Hand-over after the visit to the robotics teaching group

A group of university laboratories wants a common four-wheeled research robot with an arm and gripper. Students will program it to drive indoors, pick things off the floor and watch the work through two cameras. They will take 60 a year.

What it must do:
- Lift 0.23 kg at 350 mm or more from the shoulder, pick from the floor, and grip objects up to 30 mm wide.
- Carry 23 N of the students' own equipment on top.
- Drive at 0.4 m/s, turn on the spot on hard floor and short carpet, and take 1:12 ramps with the arm stretched out and loaded.
- Run 2.5 hours on 12 V. Batteries must come out without tools.
- Stop by radio command.

What it must fit:
- A storage shelf 900 mm long and 450 mm wide. One person lifts it, so 10 kg at most.
- 25 mm clear under the body, for cable ramps.
- A Mini-ITX computer, 170 mm square, and a 2.5 inch disk, which their software needs.
- Two of their USB pan-tilt ball cameras: 74 mm across, about 90 g, with an 8 mm socket at the back. They should sit at least 350 mm above the floor and 150 mm apart, ahead of the body, and see the floor where the gripper works. Laboratories will want to shift them. Students will bump them, so a camera must take a 10 N sideways push without anything bending for good.

It lives in dry, heated rooms.

Money: the laboratories can pay about €4,000, so parts and labour must stay near €2,500, with computer and cameras. At 60 a year nobody will pay for moulds.

The maker is a small sheet-metal and machining shop. Its press brake is tooled for one inside radius, 2 mm, and it does not weld aluminium.

## Design

**What the weight does to the layout**

Two cameras ahead of the body and an arm that reaches 350 mm all pull the robot onto its nose. That governs more than speed or payload does. My mass budget is 7.7 kg. A piece-by-piece tally comes out heavier, at 8.5 kg without the tip rollers and the stop button, which add less than 0.1 kg, so I use 8.5 kg for loads. With 2.3 kg on top and 0.23 kg in the gripper that makes 11 kg, or 108 N.

Turning on the spot rules out a car's steering, so the robot skids round like a tracked vehicle. Could only one axle be driven? On a 1:12 ramp, with 3% rolling resistance, it needs 108 × (0.083 + 0.03) = 12 N, which is 0.73 N m at 60 mm wheel radius. Two motors would give 0.37 N m each, above the 0.35 N m at which a 37 mm gearmotor still turns at 73 rpm. Four motors need 0.18 N m each. At 73 rpm a 120 mm tyre runs at 0.46 m/s.

Turning costs more. With friction of 0.7 and the weight spread evenly, 0.7 × 108 N × 98 mm / 258 mm is 29 N a side, or 0.86 N m a wheel. Stall is 0.9 N m, so a fully loaded turn is slow and may last only a few seconds. That fixes the wheelbase: 196 mm, on a 258 mm track, and no longer.

With the loaded arm stretched out, I estimate the centre of mass 59 mm ahead of the middle and 200 mm high, which leaves 39 mm to the front axle. That already includes a brass bar, 18 mm by 288 mm and 0.62 kg, carried 240 mm behind the middle. Without it the centre moves forward by 0.62 × 299 / 8.1 = 23 mm. A 1:12 descent uses up about all of the remaining 16 mm, so the robot would go over at the first touch of braking. Moving the front axle 23 mm forward would also cure that, but it raises the turning torque to about 0.91 N m, past stall. The bar stays.

Braking tips the robot too: 9.81 × 39 / 200 = 1.9 m/s² on the level, and 1.1 m/s² down the ramp. The motor controller must therefore ramp every start and stop at 0.8 m/s². The students' load goes behind the arm, where it helps.

That ramp doesn't help when the front wheels hit a sill. At 0.46 m/s the robot has enough motion in it to lift its centre of mass by 0.46² / (2 × 9.81) m = 11 mm, and 60 + √(39² + 140²) − 200 = 5 mm takes it over the front axle. So two 25 mm rollers stand 100 mm ahead of that axle, 26 mm off the floor. They touch when the nose has dipped 15.5 degrees. The centre is then 91 mm behind the rollers' axles and 193 mm above them, and would have to rise √(91² + 193²) + 12.5 − 200 = 26 mm to go over, or 15 mm on a 1:12 descent. That is enough only at 0.46 m/s. Lightly loaded, the motors come near their free 120 rpm, or 0.75 m/s, and 0.75² / (2 × 9.81) m = 29 mm would take the robot over the rollers too. The motor controller must therefore also hold the speed to 0.46 m/s by the front encoders, downhill as well. At the foot of such a ramp the ground comes up 100 / 12 = 8 mm under them, and with the rear wheels on a 25 mm cable ramp they dip 25 × 100 / 196 = 13 mm, so they clear both. With their brackets they weigh 60 g, which moves the centre forward by less than 1 mm.

**A box, two decks and the batteries**

The motors bolt into a box 184 mm wide and 272 mm long, made of 2 mm 5052 sheet. It is laser cut and bent at the brake's 2 mm radius, and joined with screws and clinch nuts because nobody here welds aluminium. The floor and lid are routed polycarbonate, so the motor board sits on an insulator. Two brackets of the same 2 mm sheet, under the box's front screws, carry the tip rollers. At three times the robot's weight each takes 162 N, 62 mm out, which is 15 MPa at the root of its web. The flange has it harder: 162 N × 62 mm is 10 N m, for which the lower screw, 34 mm below the flange's top edge, holds about 270 N. At 10 mm from the web that makes about 210 MPa at the screw hole, just past yield, so a hard tip may leave the flange bent. Its screws must move nearer to the web, or its sheet get thicker.

The cost aim decides the wheels. They are bought model-truck wheels on a turned hexagon hub, overhung on the gearbox's own bush. Separate axle bearings would be kinder, but they need four more housings and couplings. With 80% of the weight in front, a front wheel carries 43 N. With skidding, the shaft sees (43 × 31 + 0.7 × 43 × 60) / 18.5 = 170 MPa at its flat. Steel takes that once, but it alternates as the wheel turns, so fatigue at the flat has to be worked out for the maker's steel; the front bushes will wear, and their gearmotors are service parts.

For 2.5 hours I need energy without weight. A 12 V, 10 Ah lead-acid battery weighs around 3.5 kg and would put the robot over 10 kg. Two 6 V NiMH packs of 720 g hold the same 120 Wh. They stand at either side of the 170 mm computer board, which with the posts outside them gives a deck 304 mm wide. The decks are 5 mm ABS, routed. Aluminium of 2 mm would weigh the same, but it would lie bare under boards and battery plugs. The clear height of 109 mm leaves 21 mm over the packs for straps and fingers. The packs slide out to the rear, 3 mm above the brass bar.

**An arm that reaches the floor**

The upper arm is 170 mm long, the forearm 171 mm to the wrist, and the grip point lies 58 mm beyond: 399 mm in all. At full stretch the shoulder carries 9.81 × (0.23 × 0.40 + 0.1 × 0.37 + 0.2 × 0.24 + 0.09 × 0.085) = 1.8 N m for payload, gripper, forearm and upper arm. The strong standard-size servo stalls at 2.0 N m, and I rate it at half. One is not enough, so two drive the shoulder side by side, rated 2.0 N m together. The elbow needs 0.85 N m of its servo's 1.0. A geared shoulder with one bigger motor would need its own housing and bearings.

The shoulder axis is 290 mm above the floor. With the upper arm 18 degrees below level and the forearm upright, the fingertips reach down 170 × sin 18° + 239 = 291 mm, just enough. Two slots in the deck's front edge let the arm's bracket dip that far.

Brackets and servo cradles are bent sheet; the arm's tubes are 12 mm aluminium. At shoulder and elbow, each servo horn has a spigot that centres the bracket, and the elbow's far side runs on a flanged ball bearing. The gripper body and jaws are printed in resin, since their racks and pockets would otherwise need a mould or a lot of milling. One pinion of 8 mm pitch radius drives both jaws: 0.2 N m / 8 mm / 2 = 12 N each before friction, for a 2.3 N object. Each jaw travels 17 mm.

**Cameras out in front**

A welded tube frame is out, and the laboratories want to shift the cameras. So each side gets 25 mm slotted aluminium profile: a rail on the deck, a strut rising at 40 degrees, a level boom and a short cross arm. The cameras sit 406 mm up, 180 mm apart and 520 mm ahead of the middle. They tilt to 30 degrees past vertical. The nearest floor pick then lies about 9 degrees off the lens axis, inside an ordinary field of view.

Plates and angle brackets with M5 screws in slot nuts join the members. A 10 N push at the camera puts 4.3 N m across the foot plate, 93 MPa at its rear screw hole in 4 mm sheet. In 2 mm it would be about 370 MPa, past yield.

**Leads, building and service**

Servo leads plug in at the lower deck's front edge and rise through the top deck; those for the elbow, wrist and gripper run outside the arm, with a loop at each joint they cross. Camera leads follow booms and struts under ties. The box is built first, with the tip rollers on its nose, then the lower deck, which gets the counterweight and the computer once it is screwed down, then the top deck with the finished arm and the stop button on it. The outrigger rails' screws also hold the top deck. Wheels come next and the packs last.

**Check against the brief**

- Arm, 0.23 kg at 350 mm: met by calculation, at 399 mm, with 10% in hand at the shoulder; at 350 mm it needs 1.6 of 2.0 N m, if its two servos are trimmed to share the load.
- Floor pick: to be tested; on paper the fingertips reach the floor with only about 1 mm in hand, which play or sag in the joints could change. If they fall short, the forearm needs a longer tube. Opening: met, 34 mm less 0.3 mm where the force sensor lifts one pad.
- Deck load, 23 N: met for strength, 1.7 MPa at mid-span against some 40 for ABS. The ABS sags about 2 mm in the middle.
- Speed: met, 0.46 m/s.
- Turning on the spot: not shown with full load. So close to stall the wheels make 5 rpm and half a turn takes 12 s, longer than the motors may last. They need more torque, then a test on hard floor and carpet.
- Ramp: torque met, 0.18 of 0.35 N m. Stability depends on the 0.8 m/s² ramp in firmware, so to be tested. Hitting a sill can still tip the robot, on to its two rollers. By calculation they hold it as long as firmware keeps the speed to 0.46 m/s, though their brackets may bend as drawn, and it may stay nose down until someone sets it back; to be tested with full load, on the level and down the ramp.
- 2.5 hours: 120 Wh allows 48 W on average; to be tested. The computer's rail is laid out for 30 W, and the loaded arm held out takes 3 × 1.1 A × 6 V = 20 W, so it misses if the arm stays out. Either the laboratories agree a working cycle or the packs must grow.
- Batteries without tools: met, with straps and plugs.
- Radio stop: to be tested. It relies on firmware and is no rated emergency stop. The two hand switches sit between the left wheels, hard to reach on a moving robot, so a latching stop button stands at the rear of the top deck, in series with the drive switch. It cuts wheels and arm without firmware. Letting it out again doesn't set them moving: a flip-flop on the motor board drops out with the button, and waits for a start command by radio. How far the robot coasts once it is pressed, also down a 1:12 ramp, and how fast the loaded arm sinks, have to be tested. If it rolls away, it needs a brake that holds without power.
- Shelf: met, 806 by 384 mm. Mass: met, 7.7 kg budgeted and 8.6 kg tallied.
- Ground clearance: met under the body while the tyres sag less than 5 mm, 30 mm under the screw heads. Under the tip rollers it is 26 mm on unloaded tyres, to be measured with full load: if the tyres sag more than 1 mm, the rollers touch a 25 mm cable ramp, and must be set higher and the tipping sums redone.
- Computer and disk: met, on their standard hole patterns.
- Camera height, spacing and view: met, 406 mm up and 180 mm apart. Socket: met, by a 7.8 mm spigot. Shifting: met, as the cross arms slide along and across the booms. The 10 N push: to be tested. By calculation the foot plate bears it, but the joints hold by friction, and the deck's slender posts are in the path too and still have to be calculated.
- Dry, heated rooms: met; nothing needs sealing.
- Cost: not costed; to be priced against €2,500 before release. Bought wheels, the missing axle bearings, and routed, bent and printed pieces without moulds serve it.

design.py (build123d, millimetres) builds the pieces and their assembly, and ends with product, the parts list, where each made piece names the folder of its shop programs. Its other words: bodies: what moves as one, the first standing still; joins: how the copies of a body hold; joints: a tree, each at 0 in the pose drawn; stops: copies that meet at the end of a range; couples: gears, screws, belts and cables; rolls: how it runs on the floor; cables: drawn only; order: each copy with the way it comes from, and how far; show: about six seconds of the product at work; along: threaded on before the wire is fixed; carries: the load of its use; yearly: how many are made in a year; spec: the ratings, loads, sizes and flows of such a product; drives: what moves each axis; tools: tool points with their payload. Part 1 of 3:

FILE: design.py
"""A skid-steered research rover with a servo arm and two outrigger cameras. x: left, y: rear, z: up."""

from functools import cache
from math import acos, cos, degrees, pi, radians, sin, sqrt, tan

from build123d import *


# Holes and sheet metal
M3, M4, M5 = 3, 4, 5
CLOSE_M3, CLEAR_M3, CLEAR_M4, CLEAR_M5 = 3.2, 3.4, 4.5, 5.5
CLINCH_HOLE, COUNTERSINK_M3 = 4.2, 6.8
TAPPING_PILOT = 2.5  # for tapping screws 2.9 in resin
SHEET, BEND_R = 2, 2
BEND = SHEET + BEND_R
LEAD_IN = 0.5
PCB = 1.6

# Model-truck wheels, bought ready glued
TYRE_D, TYRE_W, TYRE_WALL, TYRE_SHOULDER = 120, 60, 2.2, 17
TREAD_DEPTH, TREAD_GROOVE, TREAD_COUNT, TREAD_RUN_OUT = 1.8, 4, 24, 1.2
TREAD_COURSE = [(60, -9, 2), (59.5, 2, 17), (49, 13, 29)]  # a groove's radius, angle and height at the crown, shoulder and sidewall
BEAD_H = 3
FOAM_D, FOAM_BORE, FOAM_W = 110, 58, 35
RIM_D, RIM_W, RIM_WALL, RIM_LIP_D, RIM_LIP = 60, 52, 2.2, 65, 2
RIM_WEB_Z, RIM_WEB, RIM_BOSS_D, RIM_SOCKET, RIM_DRAFT, RIM_FILLET = 11, 2.8, 18, 8, 1, 1
RIM_COLLAR_Z, RIM_COLLAR_BORE = 22, 11  # the raised hub round the wheel's screw
SPOKES, SPOKE_W, WINDOW_IN_R, WINDOW_OUT_R = 6, 9, 12, 25.5
AXLE_Y, AXLE_Z, WHEEL_X = 98, TYRE_D / 2, 129
HUB_HEX, HUB_L, HUB_BORE_L, HUB_SET_Z, HUB_SET_L, HUB_TAP_L = 12, 43, 18, 8, 4, 11  # 12 mm model-truck hexagon

# 37 mm gearmotors
GEARBOX_D, GEARBOX_L, MOTOR_D, MOTOR_L, MOTOR_OFFSET = 37, 24, 34.5, 31, 7
SHAFT_D, SHAFT_L, SHAFT_FLAT, BUSH_D, BUSH_L = 6, 22, 2.4, 12, 6
MOTOR_PCD, MOTOR_TAP_L, MOTOR_END_D, MOTOR_END_L = 31, 4, 10, 4
MOTOR_HOLES = [(MOTOR_OFFSET + MOTOR_PCD / 2 * sin(radians(a)), MOTOR_PCD / 2 * cos(radians(a))) for a in (0, 60, 120, 180)]

# Drive box
BOX_X, BOX_Y, BOX_Z0, BOX_Z1 = 92, 136, 35, 104
NOSE_RUN, NOSE_ANGLE, NOSE_FLANGE = 16, 30, 16
FLANGE_W, FLANGE_Y, WEB_CORNER_Y = 28, 102, 112
TAB_W, TAB_Z = 18, (50, 89)
END_SCREW_X, END_SCREW_Z = 81, (58, 81)
ROLLER_Y, ROLLER_Z, ROLLER_D, ROLLER_W, ROLLER_RING_D, ROLLER_RING_W = -198, 38.5, 25, 7, 8, 8  # 100 mm ahead of the front axle, to catch the robot when it tips
ROLLER_LUG, ROLLER_FLANGE_X, ROLLER_FLANGE_Z = 8, 72, (47, 92)
PANEL, PANEL_Y, PANEL_R = 3, 118, 5
LID_Z = BOX_Z1 + PANEL
SWITCH_Y, SWITCH_Z, SWITCH_HOLE = 12, 73, 6.2
JACK_Y, JACK_HOLE = 22, 8.2  # socket ahead of the middle, fuse as far behind it, clear of the battery plug
FUSE_D, FUSE_HOLE, FUSE_L, FUSE_TAB, FUSE_SIDE_TAB = 12.7, 12.9, 42, 6, 24  # holder for 6.3 x 32 fuses
STOP_AT, STOP_D, STOP_HOLE, STOP_L, STOP_TAB, STOP_POLE = (-50, 104), 16, 16.2, 30, 5, 4  # on the top deck, clear of the packs' way out
RANGER_Z, RANGER_PITCH, RANGER_EAR = 84, 37, 1.5  # Sharp GP2D12 pattern
GROMMET_AT, GROMMET_HOLE, GROMMET_BORE = (0, 20), 32, 26  # passes an XT60 plug beside the other leads

# Posts and decks
POST_HEX, POST_TAP_L, STUD_L = 6, 10, 8
BOX_POST_L, DECK_POST_L, EXTENSION_L, BOARD_POST_L, BOARD_TAP_L, SPACER_L = 42, 75, 32, 25, 7, 10
WASHER_D, WASHER_T = 9, 0.8  # ISO 7093 M3, wherever a post, its screw or a counterweight arm's screw bears on plastic: 12 MPa at 0.4 N m
ARM_WASHER_D, ARM_WASHER_BORE, ARM_WASHER_T = 15, 4.3, 1.5  # under the arm's M4 bolts: 8 MPa on the deck at 1 N m
BOX_POST_X, BOX_POST_Y = 73, 92
DECK, DECK_W, DECK_L, DECK_Y, DECK_R = 5, 304, 228, 8, 10
DECK_POST_X, DECK_POST_PITCH = 139, 68
LOWER_Z0 = LID_Z + BOX_POST_L + 2 * WASHER_T
LOWER_Z1 = LOWER_Z0 + DECK
POST_Z = LOWER_Z1 + WASHER_T
TOP_Z0 = POST_Z + DECK_POST_L + EXTENSION_L + WASHER_T
TOP_Z1 = TOP_Z0 + DECK
LOWER_WIRE_HOLE, TOP_WIRE_HOLE = 24, 20  # each passes its leads with their plugs on
LOWER_WIRE_HOLES = [(58, -60), (58, 60)]
TOP_WIRE_HOLES = [(-45, -24), (-112, -88), (112, -88)]
WEIGHT_D, WEIGHT_L, WEIGHT_Y, WEIGHT_TAP_L = 18, 288, 240, 10  # balances the outriggers and the loaded arm
WEIGHT_ARM_T, WEIGHT_ARM_H = 6, 14
WEIGHT_ARM_Y0, WEIGHT_ARM_SCREW_Y, WEIGHT_ARM_TAP_L = 0, (20, 100), 8  # its screws stand clear of the posts and the marker
MARKER_D, MARKER_BASE = 16, 14
DECK_MARKERS, RAIL_MARKER_Y = [(138, -92), (142, 112)], 97
POST_TIE_Z = 235

# Batteries, computer and boards
PACK_X, PACK_W, PACK_L, PACK_H = 113, 36, 166, 88  # five D cells in a moulded case
PACK_CELLS, CELL_PITCH, SCALLOP_R, SCALLOP_DEPTH = 5, 33, 11, 4  # the case's foot is drawn in between the cells
PACK_SOCKET, PACK_SOCKET_Z, PACK_PLUG, PACK_PLUG_IN, PACK_PINS = (14, 3, 22), 17, (8, 10, 16), 7, 7.2  # XT60
STRAP_W, STRAP_T, STRAP_SLOT, STRAP_PITCH = 20, 1.5, 3.4, 76
MAINBOARD, MAINBOARD_Y, MAINBOARD_HOLES = 170, 2, [(78.8, -80.1), (78.8, 52), (-78.7, -80.1), (-78.7, 74.8)]  # Mini-ITX
MAINBOARD_Z = POST_Z + BOARD_POST_L
SOCKET_Y, SOCKET_H, SOCKET_DEPTH = -76, 8, 6
CONTACT_GRIP = 0.04  # by which a plug or clip spreads what grips it
SOCKETS = {"power": (-47, 50), "disk": (16, 62), "panel": (60, 20)}  # middle and length along the front edge
USB_GRIP_L, USB_RIBS, USB_SLEEVE_D, USB_SLEEVE_L = 16, (5, 8, 11), 6, 6
USB_PORTS = [(x, z) for x in (-50, -28, -6) for z in (8, 18)]
DISK, DISK_Y, DISK_PITCH, DISK_OFFSET = (70, 100, 9.5), 45, (61.7, 76.6), -2.3  # SFF-8201 2.5 inch drive
MOTOR_BOARD, SERVO_BOARD, BOARD_EDGE, BOARD_R, BOARD_HOLE = (110, 90), (100, 80), 4.5, 3, 3.2
SERVO_BOARD_Y = -62
PLUG_H, BATTERY_PLUG_H, SIDE_PLUG_L, SIDE_PLUG_Z = 9, 28, 8, 3.5  # where the leads leave their plugs
SUPPLY_PINS = 5  # XT30, at both ends of the servo board's supply lead
MOTOR_PLUGS = {"battery": (-45, -12), "charge": (-45, 0), "computer switch": (-45, 12), "drive switch": (-23, 13), "stop": (6, 28), "computer": (44, 6), "servos": (44, -8),
               "motor 1": (36, -37), "motor 2": (36, 37), "motor 3": (-36, -37), "motor 4": (-36, 37), "encoder 1": (18, -38), "encoder 2": (-18, -38), "usb": (0, -43)}
FRONT_SOCKETS, FRONT_SOCKET_PITCH, FRONT_SOCKET_Y = ("outer", "inner", "elbow", "wrist", "gripper", "sensor", "front ranger"), 11.5, 30.5  # they face forward under the deck's edge
SOCKET_SHORTER = {"front ranger": 3, "rear ranger": 3}  # their JST PH sockets are shorter than the servos' JST XH, and stand nearer the edge
SERVO_PLUGS = {**{name: ((k - 3) * FRONT_SOCKET_PITCH, FRONT_SOCKET_Y + SOCKET_SHORTER.get(name, 0)) for k, name in enumerate(FRONT_SOCKETS)},
               "rear ranger": (-40.5 - SOCKET_SHORTER["rear ranger"], 18), "supply": (41.5, 20), "usb": (29, -34)}  # ranger and supply face sideways, near the front
WIRELESS_AT = (72, 104)

# Standard servo: z = 0 is the horn's face, x runs along the case
SERVO_X, SERVO_W, SERVO_R, SERVO_BOTTOM, SERVO_TOP, SERVO_SHOULDER = (-10, 30), 20, 1.5, -44, -6.5, -9
SERVO_EAR_Z, SERVO_EAR_L, EYELET_BORE = (-17.5, -15), 7.5, 3.1
SERVO_RIB_W, SERVO_RIB_H = 1.2, 2.2  # on each ear, between its screws
SERVO_SEAMS, CASE_SCREW_PITCH, CASE_SCREW_D, CASE_SCREW_SUNK = (-40, -20.5), (34, 14), 3, 0.8
SERVO_HOLES = [(x, y) for x in (-14, 34) for y in (-5, 5)]
SERVO_LEAD = (SERVO_X[0] - 2, 0, SERVO_BOTTOM + 3)
HORN_D, HORN_T, HORN_PCD, SERVO_SHAFT_D = 22, 2.5, 16, 6
HORN_PILOT_L, HORN_PILOT_PLAY = 1, 0.05  # the spigot that centres a cheek or the gripper
HORN_RECESS, HORN_TAP_L = 1.5, 8  # for the M3 centre screw that keeps a horn on its spline
SPLINE_TEETH, SPLINE_D, SPLINE_ROOT, SPLINE_PLAY = 24, 5.9, 5.3, 0.05

# Arm
FOOT_T, FOOT_X, FOOT_Y, FOOT_R = 6, (-81, 23), (-38, 32), 5
CHEEK_SLOT_W, FOOT_SLOT_END, DECK_SLOT_END = 8, -8, -22  # slots in foot and deck let the upper arm's cheeks dip below level
SHOULDER_DIP, SHOULDER_SWING = 18, 180
FOOT_BOLTS = [(x, y) for x in (-72, 16) for y in (-8, 25)]
SHOULDER_Y, SHOULDER_POSE, ELBOW_POSE, WRIST_POSE = -67, 98, -51, -8
CRADLE_X, CRADLE_WEB, CRADLE_BASE, CRADLE_GAP = (-18, 38), 15, -49, 0.5
CRADLE_HOLES = [(x, z) for x in (0, 20) for z in (-28, -37)]
WRIST_DROP = 47
U_INSIDE, U_LENGTH, U_WIDTH, U_SPARE_X, U_SPARE_D = 52, 55, 25, 24, 4.2
CHEEK_X = (U_INSIDE + SHEET) / 2
PILOT_D, PILOT_L, BEARING_SEAT = 8, 1.5, 8.02
ANGLE_X, ANGLE_H, ANGLE_W, TUBE_RISE = (-6, 44), 41, 30, 28
ANGLE_SPARE_HOLES, ANGLE_SPARE_Z = {10: PILOT_D, 30: U_SPARE_D}, -6.5  # place along the foot and diameter of the bracket's unused holes
TUBE_D, TUBE_WALL, UPPER_TUBE_L, FORE_TUBE_L = 12, 1, 52, 70
TUBE_HUB_D, TUBE_HUB_T, SPIGOT_L, CROSS_Z, CROSS_D, TUBE_PLAY = 22, 4, 14, 7, 3.2, 0.25
LEAD_RISE, ARM_TIE_X, ARM_TIE_TAIL = 8, (92, 80), 15
SPIGOT_D = TUBE_D - 2 * TUBE_WALL - TUBE_PLAY
BEARING_W, BEARING_FLANGE_D, BEARING_FLANGE, BEARING_RING_D = 4, 9.5, 0.9, 4.8  # F693ZZ
PIVOT_SPACER_D, PIVOT_SPACER_BORE = 4.8, 3.1
PIVOT_SPACER_L = U_INSIDE + CRADLE_BASE - BEARING_FLANGE
SHOULDER_Z = TOP_Z1 + FOOT_T + CRADLE_WEB
UPPER_ARM = 2 * U_LENGTH + 2 * TUBE_HUB_T + UPPER_TUBE_L
FORE_HUB_X = ANGLE_X[1] + 2 * TUBE_HUB_T + FORE_TUBE_L

# Gripper: x runs out from the wrist horn, y along the jaws' travel
GRIP_L, GRIP_W, GRIP_H, GRIP_WALL, GRIP_END, GRIP_EDGE = 44, 62, 24, 3, 4, 2
GRIP_BOSS_Z, GRIP_BOSS_W, GRIP_PLAY = 4, 17, 0.3
LUG_W, LUG_Z, LUG_R, GUSSET_Z, POCKET_R = 29, 2, 2, -6, 1  # the servo's outer lug embraces its pocket, and stands on a gusset between the rods
MODULE, PINION_TEETH, PINION_W, PINION_X, BACKLASH, PRESSURE_ANGLE = 1, 16, 6, 23.5, 0.15, 20
PINION_R = MODULE * PINION_TEETH / 2
GUIDE_D, GUIDE_L, GUIDE_OFFSET, GUIDE_Z, GUIDE_BORE, GUIDE_SEAT = 3, 60, 13.5, -0.5, 3.2, 3.1
RACK_BACK, RACK_Z, RACK_REACH = 18, (-4, 3), 21
BRIDGE_TOP, BRIDGE_SIDE, BRIDGE_STEP, BRIDGE_TAPER = -5.6, -6, 29, (24, 39)  # the left jaw's bridge tapers to the finger, clear of the shut right jaw
BRIDGE_STEP_R, BRIDGE_BLEND_R, FINGER_ROOT_R = 1.2, 10, 2
FINGER_X, FINGER_T, FINGER_TIP_T, FINGER_H, FINGER_TIP_H = (42, 68), 7, 4, 17.4, 12
PAD_L, PAD_H, PAD_T, GRIP_POINT = 18, 12, 1.5, 58
SENSOR_D, SENSOR_T, SENSOR_TAIL_W, SENSOR_TAIL_L = 8, 0.5, 5, 14
SENSOR_SEAT = 0.2  # the sensor stands proud of the finger, and the pad lies over it, so that the work bears on it first
JAW_TRAVEL, JAW_POSE = 17, 10

# Outriggers of 25-series T-slot profile
PROFILE, PROFILE_R, PROFILE_BORE, CORNER_VOID, CORNER_VOID_AT = 25, 1.5, 4.2, 3.6, 9.3
SLOT_W, SLOT_LIP, SLOT_ROOM, SLOT_SIDE, SLOT_FLOOR, SLOT_FLOOR_W = 6.5, 1.8, 12, 7.2, 4.3, 6.2
HALF = PROFILE / 2
RAIL_Y, RAIL_L, STRUT_ANGLE, STRUT_L = -103, 211, 40, 288
BOOM_Z, BOOM_L, CROSS_Y, CROSS_X = 443, 176, -412, (68, 192)
RAIL_Z = TOP_Z1 + HALF
KNEE_S = (BOOM_Z - RAIL_Z) / sin(radians(STRUT_ANGLE))
KNEE_Y = RAIL_Y - KNEE_S * cos(radians(STRUT_ANGLE))
BOOM_Y = KNEE_Y - HALF / sin(radians(STRUT_ANGLE))
PLATE, PLATE_HALF, PLATE_R = 4, 11.5, 4
FOOT_PLATE_HOLES, KNEE_BOOM_HOLES, KNEE_STRUT_HOLES = (18, 44), (44, 72), (8, 60)
CORNER_LEG, CORNER_W = 25, 20
CAMERA_X, CAMERA_PLATE_W, CAMERA_PLATE_H, CAMERA_PLATE_T, CAMERA_PLATE_TOP, CAMERA_SCREW_X = 90, 44, 56, 3, 10, 13
STEM_D, STEM_L, STEM_SPIGOT_D, STEM_SPIGOT_L, STEM_CROSS, STEM_TAP_L, STEM_PLAY = 12, 42, 8, 12, 6, 10, 0.2
TENON_W, TENON_L = 8, 2.5  # two flats clock the stem in its plate
SLOT_NUT_X, SLOT_BALL_X, SLOT_BALL_D = (-5, 9), 5.8, 5
TIE_W, TIE_T, BOOM_TIE_Y, STRUT_TIE_S, USB_D = 3.6, 1, -388, 112, 3.5
BOOM_MARKER_Y = -476

# Pan-tilt ball webcams, bought whole: the origin is the ball's centre, and the neck points to +y
BALL_D, BALL_WALL, BALL_SEAM, DOME_WALL, DOME_LIP, DOME_LIP_T = 74, 1.6, -3, 1.5, 2.5, 1.2
SEAM_W, SEAM_DEPTH, RIM_SEAM_Z = 0.5, 0.3, -1
MIC_SLOT, MIC_RISE, LAMP_D, LAMP_RISE = (12, 1.2), 9, 3, 17  # angles above the ball's equator, at its front
SHELL_SCREW_D, SHELL_SCREWS = 4, [(55, 8), (125, 8), (58, 42), (122, 42)]  # bearing and rise, beside the neck
NECK_Z, NECK_D, NECK_ROOT_D, NECK_Y, NECK_SEAT = 12, 14, 20, (28, 50), 6
LEAD_Z, RELIEF_D, RELIEF_Y = 25, 5.5, (24, 36)
PAN_DRIVE_D, PAN_DRIVE_Z, PAN_SHAFT_D, PAN_SHAFT_TOP = 30, 17, 6, 25
PAN_RANGE, PAN_LUG_ANGLE, PAN_LUG_R, PAN_LUG_H = 95, 20, (9, 14), 4  # the lug and rib against which the pan finds home
LINER_D, LINER_WALL, LINER_TOP, LINER_SLOT = 64, 1.1, 12, 14
LENS_D, LENS_Z, GLASS_D, GLASS_R = 13, (-6, 32), 9, 12
TILT_SHAFT_D, TILT_CHEEK_X, TILT_CHEEK_W = 4, (7, 10), 10
TILT_RANGE, TILT_POSE = (20, 120), 60  # below level; the ends of the liner's slot stop the lens
CROSS_ARM_Z = BOOM_Z - PROFILE
CAMERA_PLATE_Y = CROSS_Y - HALF
BALL_Y, BALL_Z = CAMERA_PLATE_Y - CAMERA_PLATE_T - STEM_L - NECK_Y[1], CROSS_ARM_Z - NECK_Z

# Hole patterns
SIDES = (1, -1)
X, Y, Z = Vector(1, 0, 0), Vector(0, 1, 0), Vector(0, 0, 1)
BOTTOM = (Align.CENTER, Align.CENTER, Align.MIN)


def corners(width, length, x=0, y=0):
    return [(x + i * width / 2, y + j * length / 2) for i in SIDES for j in (-1, 1)]


def polar(r, angle):
    return r * cos(radians(angle)), r * sin(radians(angle))


def board_holes(size, y=0):
    return corners(size[0] - 2 * BOARD_EDGE, size[1] - 2 * BOARD_EDGE, y=y)


HORN_HOLES = [polar(HORN_PCD / 2, a) for a in (0, 90, 180, 270)]
HUB_HOLES = [polar(HORN_PCD / 2, a) for a in (45, 135, 225, 315)]
BOX_POSTS = corners(2 * BOX_POST_X, 2 * BOX_POST_Y)
DECK_POST_Y = [DECK_Y + k * DECK_POST_PITCH for k in (-1, 0, 1)]
DECK_POSTS = [(s * DECK_POST_X, y) for s in SIDES for y in DECK_POST_Y]
BOARD_POSTS = [(x, y + MAINBOARD_Y) for x, y in MAINBOARD_HOLES]
DISK_THREADS = corners(*DISK_PITCH, y=DISK_OFFSET)
DISK_HOLES = [(x, y + DISK_Y) for x, y in DISK_THREADS]
STRAPS = corners(2 * PACK_X, STRAP_PITCH, y=DECK_Y)
WEIGHT_ARM_HOLES = [(s * (WEIGHT_L + WEIGHT_ARM_T) / 2, y) for s in SIDES for y in WEIGHT_ARM_SCREW_Y]
SHOULDER_HORNS_X = (U_INSIDE / 2, -U_INSIDE / 2 - SHEET)
FOOT_SCREWS = [(horn + z, -x) for horn in SHOULDER_HORNS_X for x, z in CRADLE_HOLES]
FOOT_PLATE_POINTS = [*((-s, 0) for s in FOOT_PLATE_HOLES), *(polar(s, STRUT_ANGLE) for s in FOOT_PLATE_HOLES)]
KNEE_PLATE_POINTS = [*((s, 0) for s in KNEE_BOOM_HOLES), *(polar(-s, STRUT_ANGLE) for s in KNEE_STRUT_HOLES)]


# Features, added to the part that is being built
def plane(origin, z=Z, x=None):
    return Plane(origin=origin, z_dir=z, x_dir=x)


def block(xs, ys, zs, mode=Mode.ADD):
    with Locations((min(xs), min(ys), min(zs))):
        Box(*(max(v) - min(v) for v in (xs, ys, zs)), align=Align.MIN, mode=mode)


def boss(points, d, height, along=Z, mode=Mode.ADD):
    with Locations(*(plane(p, along).location for p in points)):
        Cylinder(d / 2, height, align=BOTTOM, mode=mode)


def holes(points, d, depth, along=Z):
    boss(points, d, depth, along, Mode.SUBTRACT)


def span(width, middle=0):
    return middle - width / 2, middle + width / 2


def turned(profile):
    """The half section of a round piece; each corner is (radius, z), or (radius, z, fillet)."""
    with BuildSketch(Plane.XZ) as section:
        Polygon(*(corner[:2] for corner in profile), align=None)
        for r, z, radius in (corner for corner in profile if len(corner) > 2):
            fillet(section.vertices().sort_by_distance((r, z))[0], radius)
    return section.sketch


def folded(on, points):
    """The section of a bent sheet; its outer face runs counter-clockwise through the points."""
    points = [Vector(p) for p in points]
    inward = [Z.cross(b - a).normalized() for a, b in zip(points, points[1:])]
    inner = [p + (a + b) * (SHEET / (1 + a.dot(b))) for p, a, b in zip(points, inward[:1] + inward, inward + inward[-1:])]
    with BuildSketch(on) as section:
        Polygon(*points, *inner[::-1], align=None)
        for bends, radius in ((inner, BEND_R), (points, BEND)):
            fillet([section.vertices().sort_by_distance(p)[0] for p in bends[1:-1]], radius)
    return section.sketch


def spline_points(play):
    return [polar(((SPLINE_D, SPLINE_ROOT)[k % 2] + play) / 2, k * 180 / SPLINE_TEETH) for k in range(2 * SPLINE_TEETH)]


def serration(on, play=0):
    """The servo's 24-tooth output spline."""
    with BuildSketch(on) as section:
        Polygon(*spline_points(play), align=None)
    return section.sketch


# Wheels
def tyre_section(inset, floor):
    """The room that the tyre's skin encloses, set in all round by inset, and under the tread by floor as well."""
    shoulder, bead = Vector(TYRE_D / 2 - floor - TYRE_SHOULDER, TYRE_W / 2 - TYRE_SHOULDER), RIM_W / 2 - RIM_LIP - inset
    with BuildSketch(Plane.XZ) as section:
        with BuildLine():
            side = CenterArc(shoulder, TYRE_SHOULDER - inset, 0, 90)
            wall = TangentArc(side @ 1, (RIM_D / 2 + BEAD_H + inset / 2, bead), tangent=(-1, 0))
            seat = Line(wall @ 1, (RIM_D / 2, bead))
            mirror([side, wall, seat], Plane.XZ)
            for corner in (side @ 0, seat @ 1):
                Line(corner, (corner.X, -corner.Y))
        make_face()
    return section.sketch


@cache
def make_tyre():
    with BuildPart() as chevron:
        for side in SIDES:
            with BuildSketch(Plane.YZ.rotated((0, 0, side * 90 / TREAD_COUNT)).offset(RIM_D / 2)):
                SlotArc(Edge.make_three_point_arc(*((r * sin(radians(lead)), side * z) for r, lead, z in TREAD_COURSE)), TREAD_GROOVE)
            extrude(amount=TYRE_W)
        revolve(tyre_section(-TREAD_RUN_OUT, TREAD_DEPTH + TREAD_RUN_OUT), Axis.Z, mode=Mode.SUBTRACT)
    with BuildPart() as tyre:
        revolve(tyre_section(0, 0), Axis.Z)
        with PolarLocations(0, TREAD_COUNT):
            add(chevron.part, mode=Mode.SUBTRACT)
        revolve(tyre_section(TYRE_WALL, TREAD_DEPTH), Axis.Z, mode=Mode.SUBTRACT)
    return tyre.part


@cache
def make_tyre_insert():
    with BuildPart() as insert:
        with BuildSketch():
            Circle(FOAM_D / 2)
            Circle(FOAM_BORE / 2, mode=Mode.SUBTRACT)
        extrude(amount=FOAM_W / 2, both=True)
    return insert.part


@cache
def make_rim():
    r, w, lip, draft = RIM_D / 2, RIM_W / 2, RIM_LIP_D / 2, tan(radians(RIM_DRAFT))
    inner, web, hub = r - RIM_WALL, RIM_WEB_Z + RIM_WEB, RIM_BOSS_D / 2
    with BuildPart() as rim:
        revolve(turned([(CLEAR_M4 / 2, RIM_WEB_Z - RIM_SOCKET), (hub - RIM_SOCKET * draft, RIM_WEB_Z - RIM_SOCKET), (hub, RIM_WEB_Z, RIM_FILLET), (inner - LEAD_IN, RIM_WEB_Z, RIM_FILLET),
                        (inner - LEAD_IN + (RIM_WEB_Z + w) * draft, -w), (lip, -w), (lip, -w + RIM_LIP - 0.2), (r, -w + RIM_LIP),
                        (r, w - RIM_LIP), (lip, w - RIM_LIP + 0.2), (lip, w), (inner + 1, w), (inner - LEAD_IN, web, RIM_FILLET),
                        (hub, web, RIM_FILLET), (hub - LEAD_IN, RIM_COLLAR_Z, RIM_FILLET), (RIM_COLLAR_BORE / 2 + LEAD_IN, RIM_COLLAR_Z), (RIM_COLLAR_BORE / 2, web), (CLEAR_M4 / 2, web)]), Axis.Z)
        with BuildSketch(Plane.XY.offset(RIM_WEB_Z)) as windows:
            Circle(WINDOW_OUT_R)
            Circle(WINDOW_IN_R, mode=Mode.SUBTRACT)
            with PolarLocations(WINDOW_OUT_R / 2, SPOKES):
                Rectangle(WINDOW_OUT_R + 1, SPOKE_W, mode=Mode.SUBTRACT)
            fillet(windows.vertices(), 1.5)
        extrude(amount=RIM_WEB, mode=Mode.SUBTRACT)
        with BuildSketch(Plane.XY.offset(RIM_WEB_Z)):
            RegularPolygon(HUB_HEX / 2 + 0.1, 6, major_radius=False, rotation=30)
        extrude(amount=-RIM_SOCKET, taper=-RIM_DRAFT, mode=Mode.SUBTRACT)
    return rim.part


def hex_bar(across, length):
    with BuildPart() as bar:
        with BuildSketch():
            RegularPolygon(across / 2, 6, major_radius=False)
        extrude(amount=length)
        r = across / 2 - 0.2
        revolve(turned([(0, 0), (r, 0), (r + 2, 2), (r + 2, length - 2), (r, length), (0, length)]), Axis.Z, mode=Mode.INTERSECT)
    return bar.part


@cache
def make_wheel_hub():
    with BuildPart() as hub:
        add(hex_bar(HUB_HEX, HUB_L))
        holes([(0, 0, 0)], SHAFT_D, HUB_BORE_L)
        revolve(turned([(0, 0), (SHAFT_D / 2 + LEAD_IN, 0), (0, SHAFT_D / 2 + LEAD_IN)]), Axis.Z, mode=Mode.SUBTRACT)
        holes([(0, 0, HUB_L)], M4, HUB_TAP_L, -Z)
        holes([(0, 0, HUB_SET_Z)], M3, HUB_HEX / 2, Y)
    return hub.part


# Drive box
def side_rail(left_hole, right_hole, hole_y):
    web, tab_y, flange_x = BOX_X - SHEET, BOX_Y - SHEET, BOX_X - FLANGE_W
    with BuildPart() as rail:
        with BuildSketch(Plane.YZ.offset(web)):
            half = [(WEB_CORNER_Y, BOX_Z0 + BEND), (tab_y - BEND, TAB_Z[0]), (tab_y - BEND, TAB_Z[1]), (WEB_CORNER_Y, BOX_Z1 - BEND)]
            Polygon(*half, *((-y, z) for y, z in half[::-1]), align=None)
        extrude(amount=SHEET)
        extrude(folded(Plane.XZ, [(flange_x, BOX_Z0), (BOX_X, BOX_Z0), (BOX_X, BOX_Z1), (flange_x, BOX_Z1)]), FLANGE_Y, both=True)
        extrude(folded(Plane.XY.offset(TAB_Z[0]), [(BOX_X - TAB_W, -tab_y), (BOX_X, -tab_y), (BOX_X, tab_y), (BOX_X - TAB_W, tab_y)]), TAB_Z[1] - TAB_Z[0], dir=Z)
        holes([(BOX_POST_X, s * BOX_POST_Y, BOX_Z0) for s in SIDES], CLINCH_HOLE, BOX_Z1 - BOX_Z0)
        holes([(END_SCREW_X, -tab_y, z) for z in END_SCREW_Z], CLINCH_HOLE, 2 * tab_y, Y)
        holes([(web, s * AXLE_Y, AXLE_Z) for s in SIDES], BUSH_D + 0.3, SHEET, X)
        holes([(web, s * AXLE_Y + across, AXLE_Z + up) for s in SIDES for up, across in MOTOR_HOLES], CLEAR_M3, SHEET, X)
        holes([(web, -hole_y, SWITCH_Z)], left_hole, SHEET, X)
        holes([(web, hole_y, SWITCH_Z)], right_hole, SHEET, X)
    return rail.part


@cache
def make_left_rail():
    return side_rail(SWITCH_HOLE, SWITCH_HOLE, SWITCH_Y)


@cache
def make_right_rail():
    return side_rail(FUSE_HOLE, JACK_HOLE, JACK_Y)


@cache
def make_end_rail():
    drop, knee = NOSE_RUN * tan(radians(NOSE_ANGLE)), BOX_Y - NOSE_RUN
    with BuildPart() as rail:
        extrude(folded(Plane.YZ, [(knee - NOSE_FLANGE, BOX_Z0), (knee, BOX_Z0), (BOX_Y, BOX_Z0 + drop), (BOX_Y, BOX_Z1 - drop), (knee, BOX_Z1), (knee - NOSE_FLANGE, BOX_Z1)]), BOX_X, both=True)
        holes([(s * END_SCREW_X, BOX_Y, z) for s in SIDES for z in END_SCREW_Z], CLEAR_M3, SHEET, -Y)
        holes([(s * RANGER_PITCH / 2, BOX_Y, RANGER_Z) for s in SIDES], CLINCH_HOLE, SHEET, -Y)
    return rail.part


def roller_bracket(side):
    """Its flange lies under two of the box's front screws."""
    face, tip, (low, high) = -BOX_Y, ROLLER_Y - ROLLER_LUG, ROLLER_FLANGE_Z
    with BuildPart() as bracket:
        extrude(folded(Plane.XY.offset(ROLLER_Z - ROLLER_LUG), [(side * BOX_X, tip), (side * BOX_X, face), (side * ROLLER_FLANGE_X, face)][::side]), high - ROLLER_Z + ROLLER_LUG, dir=Z)
        with BuildSketch(Plane.YZ) as outline:
            Polygon((tip, ROLLER_Z - ROLLER_LUG), (ROLLER_Y + ROLLER_LUG, ROLLER_Z - ROLLER_LUG), (face - BEND, low), (face, low),
                    (face, high), (face - BEND, high), (tip, ROLLER_Z + ROLLER_LUG), align=None)
            fillet(outline.vertices().group_by(Axis.X)[0], PLATE_R)
        extrude(amount=2 * BOX_X, both=True, mode=Mode.INTERSECT)
        holes([(side * END_SCREW_X, face, z) for z in END_SCREW_Z], CLEAR_M3, SHEET, -Y)
        holes([(side * BOX_X, ROLLER_Y, ROLLER_Z)], CLEAR_M5, SHEET, -side * X)
    return bracket.part


@cache
def make_left_roller_bracket():
    return roller_bracket(1)


@cache
def make_right_roller_bracket():
    return roller_bracket(-1)


def panel(more_holes, d):
    with BuildPart() as sheet:
        with BuildSketch():
            RectangleRounded(2 * BOX_X, 2 * PANEL_Y, PANEL_R)
            with Locations(*BOX_POSTS):
                Circle(CLEAR_M3 / 2, mode=Mode.SUBTRACT)
            with Locations(*more_holes):
                Circle(d / 2, mode=Mode.SUBTRACT)
        extrude(amount=PANEL)
    return sheet.part


@cache
def make_floor():
    return panel(board_holes(MOTOR_BOARD), CLEAR_M3)


@cache
def make_lid():
    return panel([GROMMET_AT], GROMMET_HOLE)


# Posts, decks and counterweight
def post(length, stud, tapped_l=POST_TAP_L):
    with BuildPart() as pillar:
        add(hex_bar(POST_HEX, length))
        holes([(0, 0, length)], M3, tapped_l, -Z)
        if stud:
            revolve(turned([(0, 0), (0, -STUD_L), (M3 / 2 - LEAD_IN, -STUD_L), (M3 / 2, LEAD_IN - STUD_L), (M3 / 2, 0)]), Axis.Z)
        else:
            holes([(0, 0, 0)], M3, tapped_l)
    return pillar.part


@cache
def make_box_post():
    return post(BOX_POST_L, True)


@cache
def make_deck_post():
    return post(DECK_POST_L, False)


@cache
def make_post_extension():
    return post(EXTENSION_L, True)


@cache
def make_board_post():
    return post(BOARD_POST_L, False, BOARD_TAP_L)


@cache
def make_lower_deck():
    with BuildPart() as deck:
        with BuildSketch():
            with Locations((0, DECK_Y)):
                RectangleRounded(DECK_W, DECK_L, DECK_R)
            with Locations(*BOX_POSTS, *DECK_POSTS, *BOARD_POSTS, *DISK_HOLES, *WEIGHT_ARM_HOLES, *board_holes(SERVO_BOARD, SERVO_BOARD_Y)):
                Circle(CLEAR_M3 / 2, mode=Mode.SUBTRACT)
            with Locations(*LOWER_WIRE_HOLES):
                Circle(LOWER_WIRE_HOLE / 2, mode=Mode.SUBTRACT)
            with Locations(*((x + s * (PACK_W + STRAP_SLOT) / 2, y) for x, y in STRAPS for s in SIDES)):
                SlotCenterToCenter(STRAP_W, STRAP_SLOT, rotation=90, mode=Mode.SUBTRACT)
        extrude(amount=DECK)
    return deck.part


@cache
def make_top_deck():
    with BuildPart() as deck:
        with BuildSketch():
            with Locations((0, DECK_Y)):
                RectangleRounded(DECK_W, DECK_L, DECK_R)
            with Locations(*DECK_POSTS):
                Circle(CLEAR_M3 / 2, mode=Mode.SUBTRACT)
            with Locations(*((x, SHOULDER_Y + y) for x, y in FOOT_BOLTS)):
                Circle(CLEAR_M4 / 2, mode=Mode.SUBTRACT)
            with Locations(*TOP_WIRE_HOLES):
                Circle(TOP_WIRE_HOLE / 2, mode=Mode.SUBTRACT)
            with Locations(STOP_AT):
                Circle(STOP_HOLE / 2, mode=Mode.SUBTRACT)
            for x in (CHEEK_X, -CHEEK_X):
                SlotCenterPoint((x, DECK_Y - DECK_L / 2), (x, SHOULDER_Y + DECK_SLOT_END), CHEEK_SLOT_W, mode=Mode.SUBTRACT)
        extrude(amount=DECK)
    return deck.part


@cache
def make_counterweight_arm():
    """Stands on edge under the deck: x runs to the rear, y up."""
    with BuildPart() as arm:
        with BuildSketch():
            SlotCenterPoint(((WEIGHT_ARM_Y0 + WEIGHT_Y) / 2, 0), (WEIGHT_Y, 0), WEIGHT_ARM_H)
        extrude(amount=WEIGHT_ARM_T)
        holes([(WEIGHT_Y, 0, 0)], CLEAR_M5, WEIGHT_ARM_T)
        holes([(y, WEIGHT_ARM_H / 2, WEIGHT_ARM_T / 2) for y in WEIGHT_ARM_SCREW_Y], M3, WEIGHT_ARM_TAP_L, -Y)
    return arm.part


@cache
def make_counterweight():
    with BuildPart() as bar:
        boss([(0, 0, 0)], WEIGHT_D, WEIGHT_L)
        chamfer(bar.edges().filter_by(GeomType.CIRCLE), 2 * LEAD_IN)
        holes([(0, 0, 0)], M5, WEIGHT_TAP_L)
        holes([(0, 0, WEIGHT_L)], M5, WEIGHT_TAP_L, -Z)
    return bar.part


def bare_board(size):
    with BuildPart() as board:
        with BuildSketch():
            RectangleRounded(*size, BOARD_R)
            with Locations(*board_holes(size)):
                Circle(BOARD_HOLE / 2, mode=Mode.SUBTRACT)
        extrude(amount=PCB)
    return board.part


@cache
def make_motor_board():
    return bare_board(MOTOR_BOARD)


@cache
def make_servo_board():
    return bare_board(SERVO_BOARD)


# Arm
@cache
def make_arm_foot():
    with BuildPart() as foot:
        with BuildSketch():
            with Locations((sum(FOOT_X) / 2, sum(FOOT_Y) / 2)):
                RectangleRounded(FOOT_X[1] - FOOT_X[0], FOOT_Y[1] - FOOT_Y[0], FOOT_R)
            SlotCenterPoint((-CHEEK_X, FOOT_Y[0]), (-CHEEK_X, FOOT_SLOT_END), CHEEK_SLOT_W, mode=Mode.SUBTRACT)
            with Locations(*FOOT_BOLTS):
                Circle(M4 / 2, mode=Mode.SUBTRACT)
        extrude(amount=FOOT_T)
        with Locations(*(plane((x, y, 0), -Z).location for x, y in FOOT_SCREWS)):
            CounterSinkHole(CLEAR_M3 / 2, COUNTERSINK_M3 / 2, FOOT_T, 90)
    return foot.part


def cradle(at_wrist):
    """A channel round the servo: two ears for its flanges, a web along its side, a base under it."""
    ear, tip = SERVO_EAR_Z[0], -SERVO_W / 2
    with BuildPart() as channel:
        extrude(folded(Plane.YZ.offset(CRADLE_X[0]), [(tip, CRADLE_BASE), (CRADLE_WEB, CRADLE_BASE), (CRADLE_WEB, ear), (tip, ear)]), CRADLE_X[1] - CRADLE_X[0], dir=X)
        block((SERVO_X[0] - CRADLE_GAP, SERVO_X[1] + CRADLE_GAP), (tip, CRADLE_WEB), (ear - BEND - 1, ear), Mode.SUBTRACT)
        holes([(x, y, ear) for x, y in SERVO_HOLES], CLOSE_M3, SHEET, -Z)
        if at_wrist:
            with BuildSketch(Plane.XY.offset(CRADLE_BASE)):
                SlotCenterPoint((CRADLE_X[1], 0), (WRIST_DROP + 2, 0), SERVO_W)
            extrude(amount=SHEET)
            holes([(WRIST_DROP, 0, CRADLE_BASE)], PILOT_D + 0.2, SHEET)
            holes([(WRIST_DROP + x, y, CRADLE_BASE) for x, y in HUB_HOLES], CLEAR_M3, SHEET)
        else:
            holes([(0, 0, CRADLE_BASE)], CLINCH_HOLE, SHEET)
            holes([(x, CRADLE_WEB, z) for x, z in CRADLE_HOLES], CLINCH_HOLE, SHEET, -Y)
    return channel.part


@cache
def make_servo_cradle():
    return cradle(False)


@cache
def make_wrist_cradle():
    return cradle(True)


@cache
def make_u_bracket():
    side = U_INSIDE / 2 + SHEET
    with BuildPart() as bracket:
        extrude(folded(Plane.XZ, [(-U_WIDTH / 2, -side), (U_LENGTH, -side), (U_LENGTH, side), (-U_WIDTH / 2, side)]), U_WIDTH / 2, both=True)
        with BuildSketch():
            SlotCenterPoint((U_LENGTH, 0), (0, 0), U_WIDTH)
        extrude(amount=side, both=True, mode=Mode.INTERSECT)
        holes([(0, 0, -side)], BEARING_SEAT, 2 * side)
        holes([(x, y, -side) for x, y in HORN_HOLES], CLEAR_M3, 2 * side)
        holes([(U_SPARE_X, 0, -side)], U_SPARE_D, 2 * side)
        holes([(U_LENGTH, 0, 0)], PILOT_D + 0.2, SHEET, -X)
        holes([(U_LENGTH, y, z) for y, z in HUB_HOLES], CLEAR_M3, SHEET, -X)
    return bracket.part


@cache
def make_forearm_angle():
    with BuildPart() as angle:
        extrude(folded(Plane.XY, [(ANGLE_X[0], CRADLE_WEB), (ANGLE_X[1], CRADLE_WEB), (ANGLE_X[1], ANGLE_H)]), ANGLE_W / 2, both=True)
        with BuildSketch(Plane.YZ.offset(ANGLE_X[0])):
            with Locations((0, 0)):
                RectangleRounded(2 * ANGLE_H, ANGLE_W, 2 * PLATE_R)
        extrude(amount=ANGLE_X[1] - ANGLE_X[0], mode=Mode.INTERSECT)
        holes([(x, CRADLE_WEB, z + U_INSIDE / 2) for x, z in CRADLE_HOLES], CLEAR_M3, SHEET, Y)
        for x, d in ANGLE_SPARE_HOLES.items():
            holes([(x, CRADLE_WEB, ANGLE_SPARE_Z)], d, SHEET, Y)
        holes([(ANGLE_X[1], TUBE_RISE, 0)], PILOT_D + 0.2, SHEET, -X)
        holes([(ANGLE_X[1], TUBE_RISE + y, z) for y, z in HUB_HOLES], CLEAR_M3, SHEET, -X)
    return angle.part


@cache
def make_tube_hub():
    pilot, flange, spigot, end = PILOT_D / 2, TUBE_HUB_D / 2, SPIGOT_D / 2, TUBE_HUB_T + SPIGOT_L
    with BuildPart() as hub:
        revolve(turned([(0, -PILOT_L), (pilot - LEAD_IN, -PILOT_L), (pilot, LEAD_IN - PILOT_L), (pilot, 0), (flange, 0), (flange, TUBE_HUB_T - LEAD_IN), (flange - LEAD_IN, TUBE_HUB_T),
                        (spigot, TUBE_HUB_T), (spigot, end - LEAD_IN), (spigot - LEAD_IN, end), (0, end)]), Axis.Z)
        holes([(x, y, 0) for x, y in HUB_HOLES], M3, TUBE_HUB_T)
        holes([(-flange, 0, TUBE_HUB_T + CROSS_Z)], CROSS_D, TUBE_HUB_D, X)
    return hub.part


def arm_tube(length):
    with BuildPart() as tube:
        with BuildSketch():
            Circle(TUBE_D / 2)
            Circle(TUBE_D / 2 - TUBE_WALL, mode=Mode.SUBTRACT)
        extrude(amount=length)
        holes([(-TUBE_D / 2, 0, z) for z in (CROSS_Z, length - CROSS_Z)], CROSS_D, TUBE_D, X)
    return tube.part


@cache
def make_upper_arm_tube():
    return arm_tube(UPPER_TUBE_L)


@cache
def make_forearm_tube():
    return arm_tube(FORE_TUBE_L)


@cache
def make_pivot_spacer():
    with BuildPart() as spacer:
        with BuildSketch():
            Circle(PIVOT_SPACER_D / 2)
            Circle(PIVOT_SPACER_BORE / 2, mode=Mode.SUBTRACT)
        extrude(amount=PIVOT_SPACER_L)
    return spacer.part


# Gripper
@cache
def make_gripper_body():
    top, room, end = GRIP_H / 2, GRIP_H / 2 - GRIP_WALL, GRIP_W / 2
    ears = (SERVO_X[0] - SERVO_EAR_L - LEAD_IN, SERVO_X[1] + SERVO_EAR_L + LEAD_IN)
    pocket_floor = -PINION_W / 2 - SERVO_SHOULDER - GRIP_PLAY
    with BuildPart() as body:
        block((0, GRIP_L), span(GRIP_W), span(GRIP_H))
        chamfer(body.edges().filter_by(Axis.X) + body.edges().filter_by(Axis.Z).group_by(Axis.X)[0], GRIP_EDGE)
        block((GRIP_WALL, GRIP_L), span(GRIP_W - 2 * GRIP_END), span(2 * room), Mode.SUBTRACT)
        block(span(GRIP_BOSS_W, PINION_X), (ears[0], SERVO_X[0] - GRIP_PLAY), (GRIP_BOSS_Z, top))
        with BuildSketch(Plane.XY.offset(LUG_Z)) as lug:
            with Locations((PINION_X, end - GRIP_END)):
                Rectangle(LUG_W + 4 * LUG_R, GRIP_END, align=(Align.CENTER, Align.MIN))
                Rectangle(LUG_W, ears[1] - end + GRIP_END, align=(Align.CENTER, Align.MIN))
            fillet([v for v in lug.vertices() if abs(v.X - PINION_X) < LUG_W / 2 + LUG_R], LUG_R)
        extrude(amount=top - LUG_Z)
        with BuildSketch(Plane.YZ.offset(PINION_X)):
            Polygon((end, GUSSET_Z), (ears[1], LUG_Z), (end, LUG_Z), align=None)
        extrude(amount=GRIP_BOSS_W / 2, both=True)
        with BuildSketch(Plane.XY.offset(pocket_floor)):
            with Locations((PINION_X, sum(SERVO_X) / 2)):
                RectangleRounded(SERVO_W + 2 * GRIP_PLAY, SERVO_X[1] - SERVO_X[0] + 2 * GRIP_PLAY, POCKET_R)
        extrude(amount=top - pocket_floor, mode=Mode.SUBTRACT)
        with BuildSketch(Plane.YZ.offset(PINION_X)):  # room for the ribs on the servo's ears
            Polygon((ears[0] + LEAD_IN, top), (SERVO_X[0], top - SERVO_RIB_H - GRIP_PLAY), (SERVO_X[1], top - SERVO_RIB_H - GRIP_PLAY), (ears[1] - LEAD_IN, top), align=None)
        extrude(amount=SERVO_RIB_W / 2 + GRIP_PLAY, both=True, mode=Mode.SUBTRACT)
        holes([(PINION_X + y, x, top) for x, y in SERVO_HOLES], TAPPING_PILOT, top - GRIP_BOSS_Z, -Z)
        holes([(PINION_X + s * GUIDE_OFFSET, -GUIDE_L / 2, GUIDE_Z) for s in SIDES], GUIDE_SEAT, GRIP_W, Y)
        holes([(0, 0, 0)], PILOT_D + 0.2, GRIP_WALL, X)  # takes the horn's spigot, and clears its centre screw
        holes([(0, y, z) for y, z in HUB_HOLES], CLEAR_M3, GRIP_WALL, X)
    return body.part


def jaw(side):
    """Drawn shut. side 1: the left finger, whose rack lies behind the pinion; side -1: the right one, with its rack in front."""
    pitch, flank = pi * MODULE, tan(radians(PRESSURE_ANGLE))
    line, back = PINION_X - side * PINION_R, PINION_X - side * RACK_BACK
    root, tip = line - side * 1.25 * MODULE, line + side * MODULE
    finger, low, under_rack = (side * PAD_T, side * (PAD_T + FINGER_T)), -FINGER_H / 2, RACK_Z[0] - GRIP_PLAY
    with BuildPart() as piece:
        block((back, root), (-side * RACK_REACH, finger[1]), RACK_Z)
        with BuildSketch(Plane.XY.offset(RACK_Z[0])):
            half = pitch / 4 - BACKLASH / 2
            wide, narrow = half + 1.25 * MODULE * flank, half - MODULE * flank
            with Locations(*((0, -side * (k + 0.5) * pitch) for k in range(-2, int(RACK_REACH / pitch)))):
                Polygon(*[(root, -wide), (tip, -narrow), (tip, narrow), (root, wide)][::side], align=None)
        extrude(amount=RACK_Z[1] - RACK_Z[0])
        if side > 0:
            with BuildSketch(Plane.XY.offset(low)) as bridge:
                Polygon((root, BRIDGE_SIDE), (BRIDGE_TAPER[0], BRIDGE_SIDE), (BRIDGE_TAPER[1], finger[0]), *((FINGER_X[0], y) for y in finger), (root, finger[1]), align=None)
                fillet(bridge.vertices().sort_by_distance((BRIDGE_TAPER[1], finger[0]))[0], BRIDGE_BLEND_R)
            extrude(amount=under_rack - low)
            block((root, BRIDGE_STEP), (BRIDGE_SIDE, finger[1]), (BRIDGE_TOP, under_rack), Mode.SUBTRACT)
            block((back, root), (BRIDGE_SIDE, finger[1]), (low, RACK_Z[0]))
        else:
            block((root + 2 * MODULE, FINGER_X[0]), finger, span(FINGER_H))
        for x, t, h in zip(FINGER_X, (FINGER_T, FINGER_TIP_T), (FINGER_H, FINGER_TIP_H)):
            with BuildSketch(Plane.YZ.offset(x)):
                with Locations((side * (PAD_T + t / 2), 0)):
                    Rectangle(t, h)
        loft(ruled=True)
        holes([(PINION_X - side * GUIDE_OFFSET, -GUIDE_L / 2, GUIDE_Z)], GUIDE_BORE, GUIDE_L, Y)
        if side > 0:
            fillet(piece.edges().filter_by(Axis.Y).sort_by_distance((BRIDGE_STEP, sum(finger) / 2, BRIDGE_TOP))[0], BRIDGE_STEP_R)
            holes([(FINGER_X[0], 0, under_rack + FINGER_ROOT_R)], 2 * FINGER_ROOT_R, GUIDE_L, Y)  # rounds the finger's root, inside the body's mouth
        else:
            holes([(GRIP_POINT, -PAD_T, 0)], SENSOR_D + 0.4, SENSOR_SEAT, -Y)
            block(span(SENSOR_TAIL_W + 0.4, GRIP_POINT), (-PAD_T - SENSOR_SEAT, -PAD_T), (-FINGER_H, 0), Mode.SUBTRACT)
    return piece.part


@cache
def make_left_jaw():
    return jaw(1)


@cache
def make_right_jaw():
    return jaw(-1)


@cache
def make_finger_pad():
    with BuildPart() as pad:
        with BuildSketch():
            RectangleRounded(PAD_L, PAD_H, 1)
        extrude(amount=PAD_T)
    return pad.part


@cache
def make_pinion():
    base, root, tip = PINION_R * cos(radians(PRESSURE_ANGLE)), PINION_R - 1.25 * MODULE, PINION_R + MODULE

    def involute(r):
        return degrees(tan(acos(base / r)) - acos(base / r))

    half = 90 / PINION_TEETH - degrees(BACKLASH / 2 / PINION_R) + involute(PINION_R)
    flank = [polar(r, half - involute(r)) for r in (base + (tip - base) * k / 4 for k in range(5))]
    with BuildSketch() as tooth:
        with BuildLine():
            Spline(*flank)
            Spline(*((x, -y) for x, y in flank))
            ThreePointArc(flank[-1], (tip, 0), (flank[-1][0], -flank[-1][1]))
            Polyline(flank[0], (0, 0), (flank[0][0], -flank[0][1]))
        make_face()
    with BuildPart() as pinion:
        with BuildSketch():
            Circle(root)
            with PolarLocations(0, PINION_TEETH):
                add(tooth.sketch)
        extrude(amount=PINION_W, dir=Z)
        extrude(serration(Plane.XY, SPLINE_PLAY), PINION_W, mode=Mode.SUBTRACT)
    return pinion.part


# Outriggers: each member runs along z, with x across the robot except in the cross arm, which itself lies across
@cache
def profile():
    slot = [(SLOT_FLOOR, SLOT_FLOOR_W / 2), (SLOT_SIDE, SLOT_ROOM / 2), (HALF - SLOT_LIP, SLOT_ROOM / 2), (HALF - SLOT_LIP, SLOT_W / 2), (HALF, SLOT_W / 2)]
    with BuildSketch() as section:
        RectangleRounded(PROFILE, PROFILE, PROFILE_R)
        with PolarLocations(0, 4):
            Polygon(*((x, -y) for x, y in slot), *slot[::-1], align=None, mode=Mode.SUBTRACT)
        with GridLocations(2 * CORNER_VOID_AT, 2 * CORNER_VOID_AT, 2, 2):
            Circle(CORNER_VOID / 2, mode=Mode.SUBTRACT)
        Circle(PROFILE_BORE / 2, mode=Mode.SUBTRACT)
    return section.sketch

def member(length, mitre=0):
    """The cut at z = 0 moves along the member by tan(mitre) for each millimetre of y."""
    with BuildPart() as bar:
        extrude(Pos(0, 0, -PROFILE) * profile(), length + PROFILE, dir=Z)
        split(bisect_by=plane((0, 0, 0), (0, -sin(radians(mitre)), cos(radians(mitre)))))
    return bar.part


@cache
def make_deck_rail():
    with BuildPart() as rail:
        add(member(RAIL_L, STRUT_ANGLE / 2))
        holes([(0, -HALF, y - RAIL_Y) for y in DECK_POST_Y], CLEAR_M3, PROFILE, Y)
    return rail.part


@cache
def make_strut():
    return member(STRUT_L, STRUT_ANGLE / 2)


@cache
def make_boom():
    return member(BOOM_L, 90 - STRUT_ANGLE)


@cache
def make_cross_arm():
    with BuildPart() as arm:
        add(member(CROSS_X[1] - CROSS_X[0]))
        holes([(0, -HALF, CAMERA_X - CROSS_X[0])], CLEAR_M3, PROFILE, Y)  # for the stem's screw
    return arm.part


def joining_plate(outline, points):
    with BuildPart() as plate:
        with BuildSketch() as flat:
            Polygon(*outline, align=None)
            fillet(flat.vertices(), PLATE_R)
            with Locations(*points):
                Circle(CLEAR_M5 / 2, mode=Mode.SUBTRACT)
        extrude(amount=PLATE / 2, both=True)
    return plate.part


def along_strut(s, across):
    return Vector(s, across).rotate(Axis.Z, STRUT_ANGLE)


@cache
def make_foot_plate():
    end, notch = FOOT_PLATE_HOLES[1] + PLATE_HALF, PLATE_HALF * tan(radians(STRUT_ANGLE / 2))
    return joining_plate([(-end, -PLATE_HALF), (notch, -PLATE_HALF), along_strut(end, -PLATE_HALF), along_strut(end, PLATE_HALF), (-notch, PLATE_HALF), (-end, PLATE_HALF)], FOOT_PLATE_POINTS)


@cache
def make_knee_plate():
    boom, strut, notch = KNEE_BOOM_HOLES[1] + PLATE_HALF, KNEE_STRUT_HOLES[1] + PLATE_HALF, PLATE_HALF * tan(radians(STRUT_ANGLE / 2))
    return joining_plate([along_strut(-strut, -PLATE_HALF), (PLATE_HALF, -PROFILE), (boom, -PLATE_HALF), (boom, PLATE_HALF), (-notch, PLATE_HALF), along_strut(-strut, PLATE_HALF)], KNEE_PLATE_POINTS)


@cache
def make_camera_plate():
    with BuildPart() as plate:
        with BuildSketch():
            with Locations((0, CAMERA_PLATE_TOP - CAMERA_PLATE_H / 2)):
                RectangleRounded(CAMERA_PLATE_W, CAMERA_PLATE_H, BEND_R)
            with BuildSketch(mode=Mode.SUBTRACT):
                Circle((STEM_D + STEM_PLAY) / 2)
                Rectangle(TENON_W + STEM_PLAY, 2 * STEM_D, mode=Mode.INTERSECT)
            with GridLocations(2 * CAMERA_SCREW_X, 0, 2, 1):
                Circle(CLEAR_M5 / 2, mode=Mode.SUBTRACT)
        extrude(amount=CAMERA_PLATE_T)
    return plate.part


@cache
def make_corner_bracket():
    with BuildPart() as bracket:
        extrude(folded(Plane.XZ, [(0, CORNER_LEG), (0, 0), (CORNER_LEG, 0)]), CORNER_W / 2, both=True)
        holes([(HALF, 0, 0)], CLEAR_M5, SHEET)
        holes([(0, 0, HALF)], CLEAR_M5, SHEET, X)
    return bracket.part


@cache
def make_camera_stem():
    r, spigot, end = STEM_D / 2, (STEM_SPIGOT_D - STEM_PLAY) / 2, STEM_L + STEM_SPIGOT_L
    with BuildPart() as stem:
        revolve(turned([(0, -TENON_L), (r - LEAD_IN, -TENON_L), (r, LEAD_IN - TENON_L), (r, STEM_L), (spigot, STEM_L), (spigot, end - LEAD_IN), (spigot - LEAD_IN, end), (0, end)]), Axis.Z)
        for side in SIDES:
            block(span(STEM_D), (side * TENON_W / 2, side * STEM_D), (-TENON_L, 0), Mode.SUBTRACT)
        holes([(0, 0, -TENON_L)], M3, STEM_TAP_L)
        holes([(-r, 0, STEM_L + STEM_CROSS)], M3, STEM_D, X)
    return stem.part


# Ball webcam: its board, motors and gears are its maker's, and stay undrawn
def toward(bearing, rise):
    return Vector(*polar(cos(radians(rise)), bearing), sin(radians(rise)))


def sector(on, radii, first, last):
    """Part of a ring, counter-clockwise from the first angle to the last."""
    with BuildSketch(on) as ring:
        with BuildLine():
            inner, outer = (CenterArc((0, 0), r, first, last - first) for r in radii)
            for end in (0, 1):
                Line(inner @ end, outer @ end)
        make_face()
    return ring.sketch
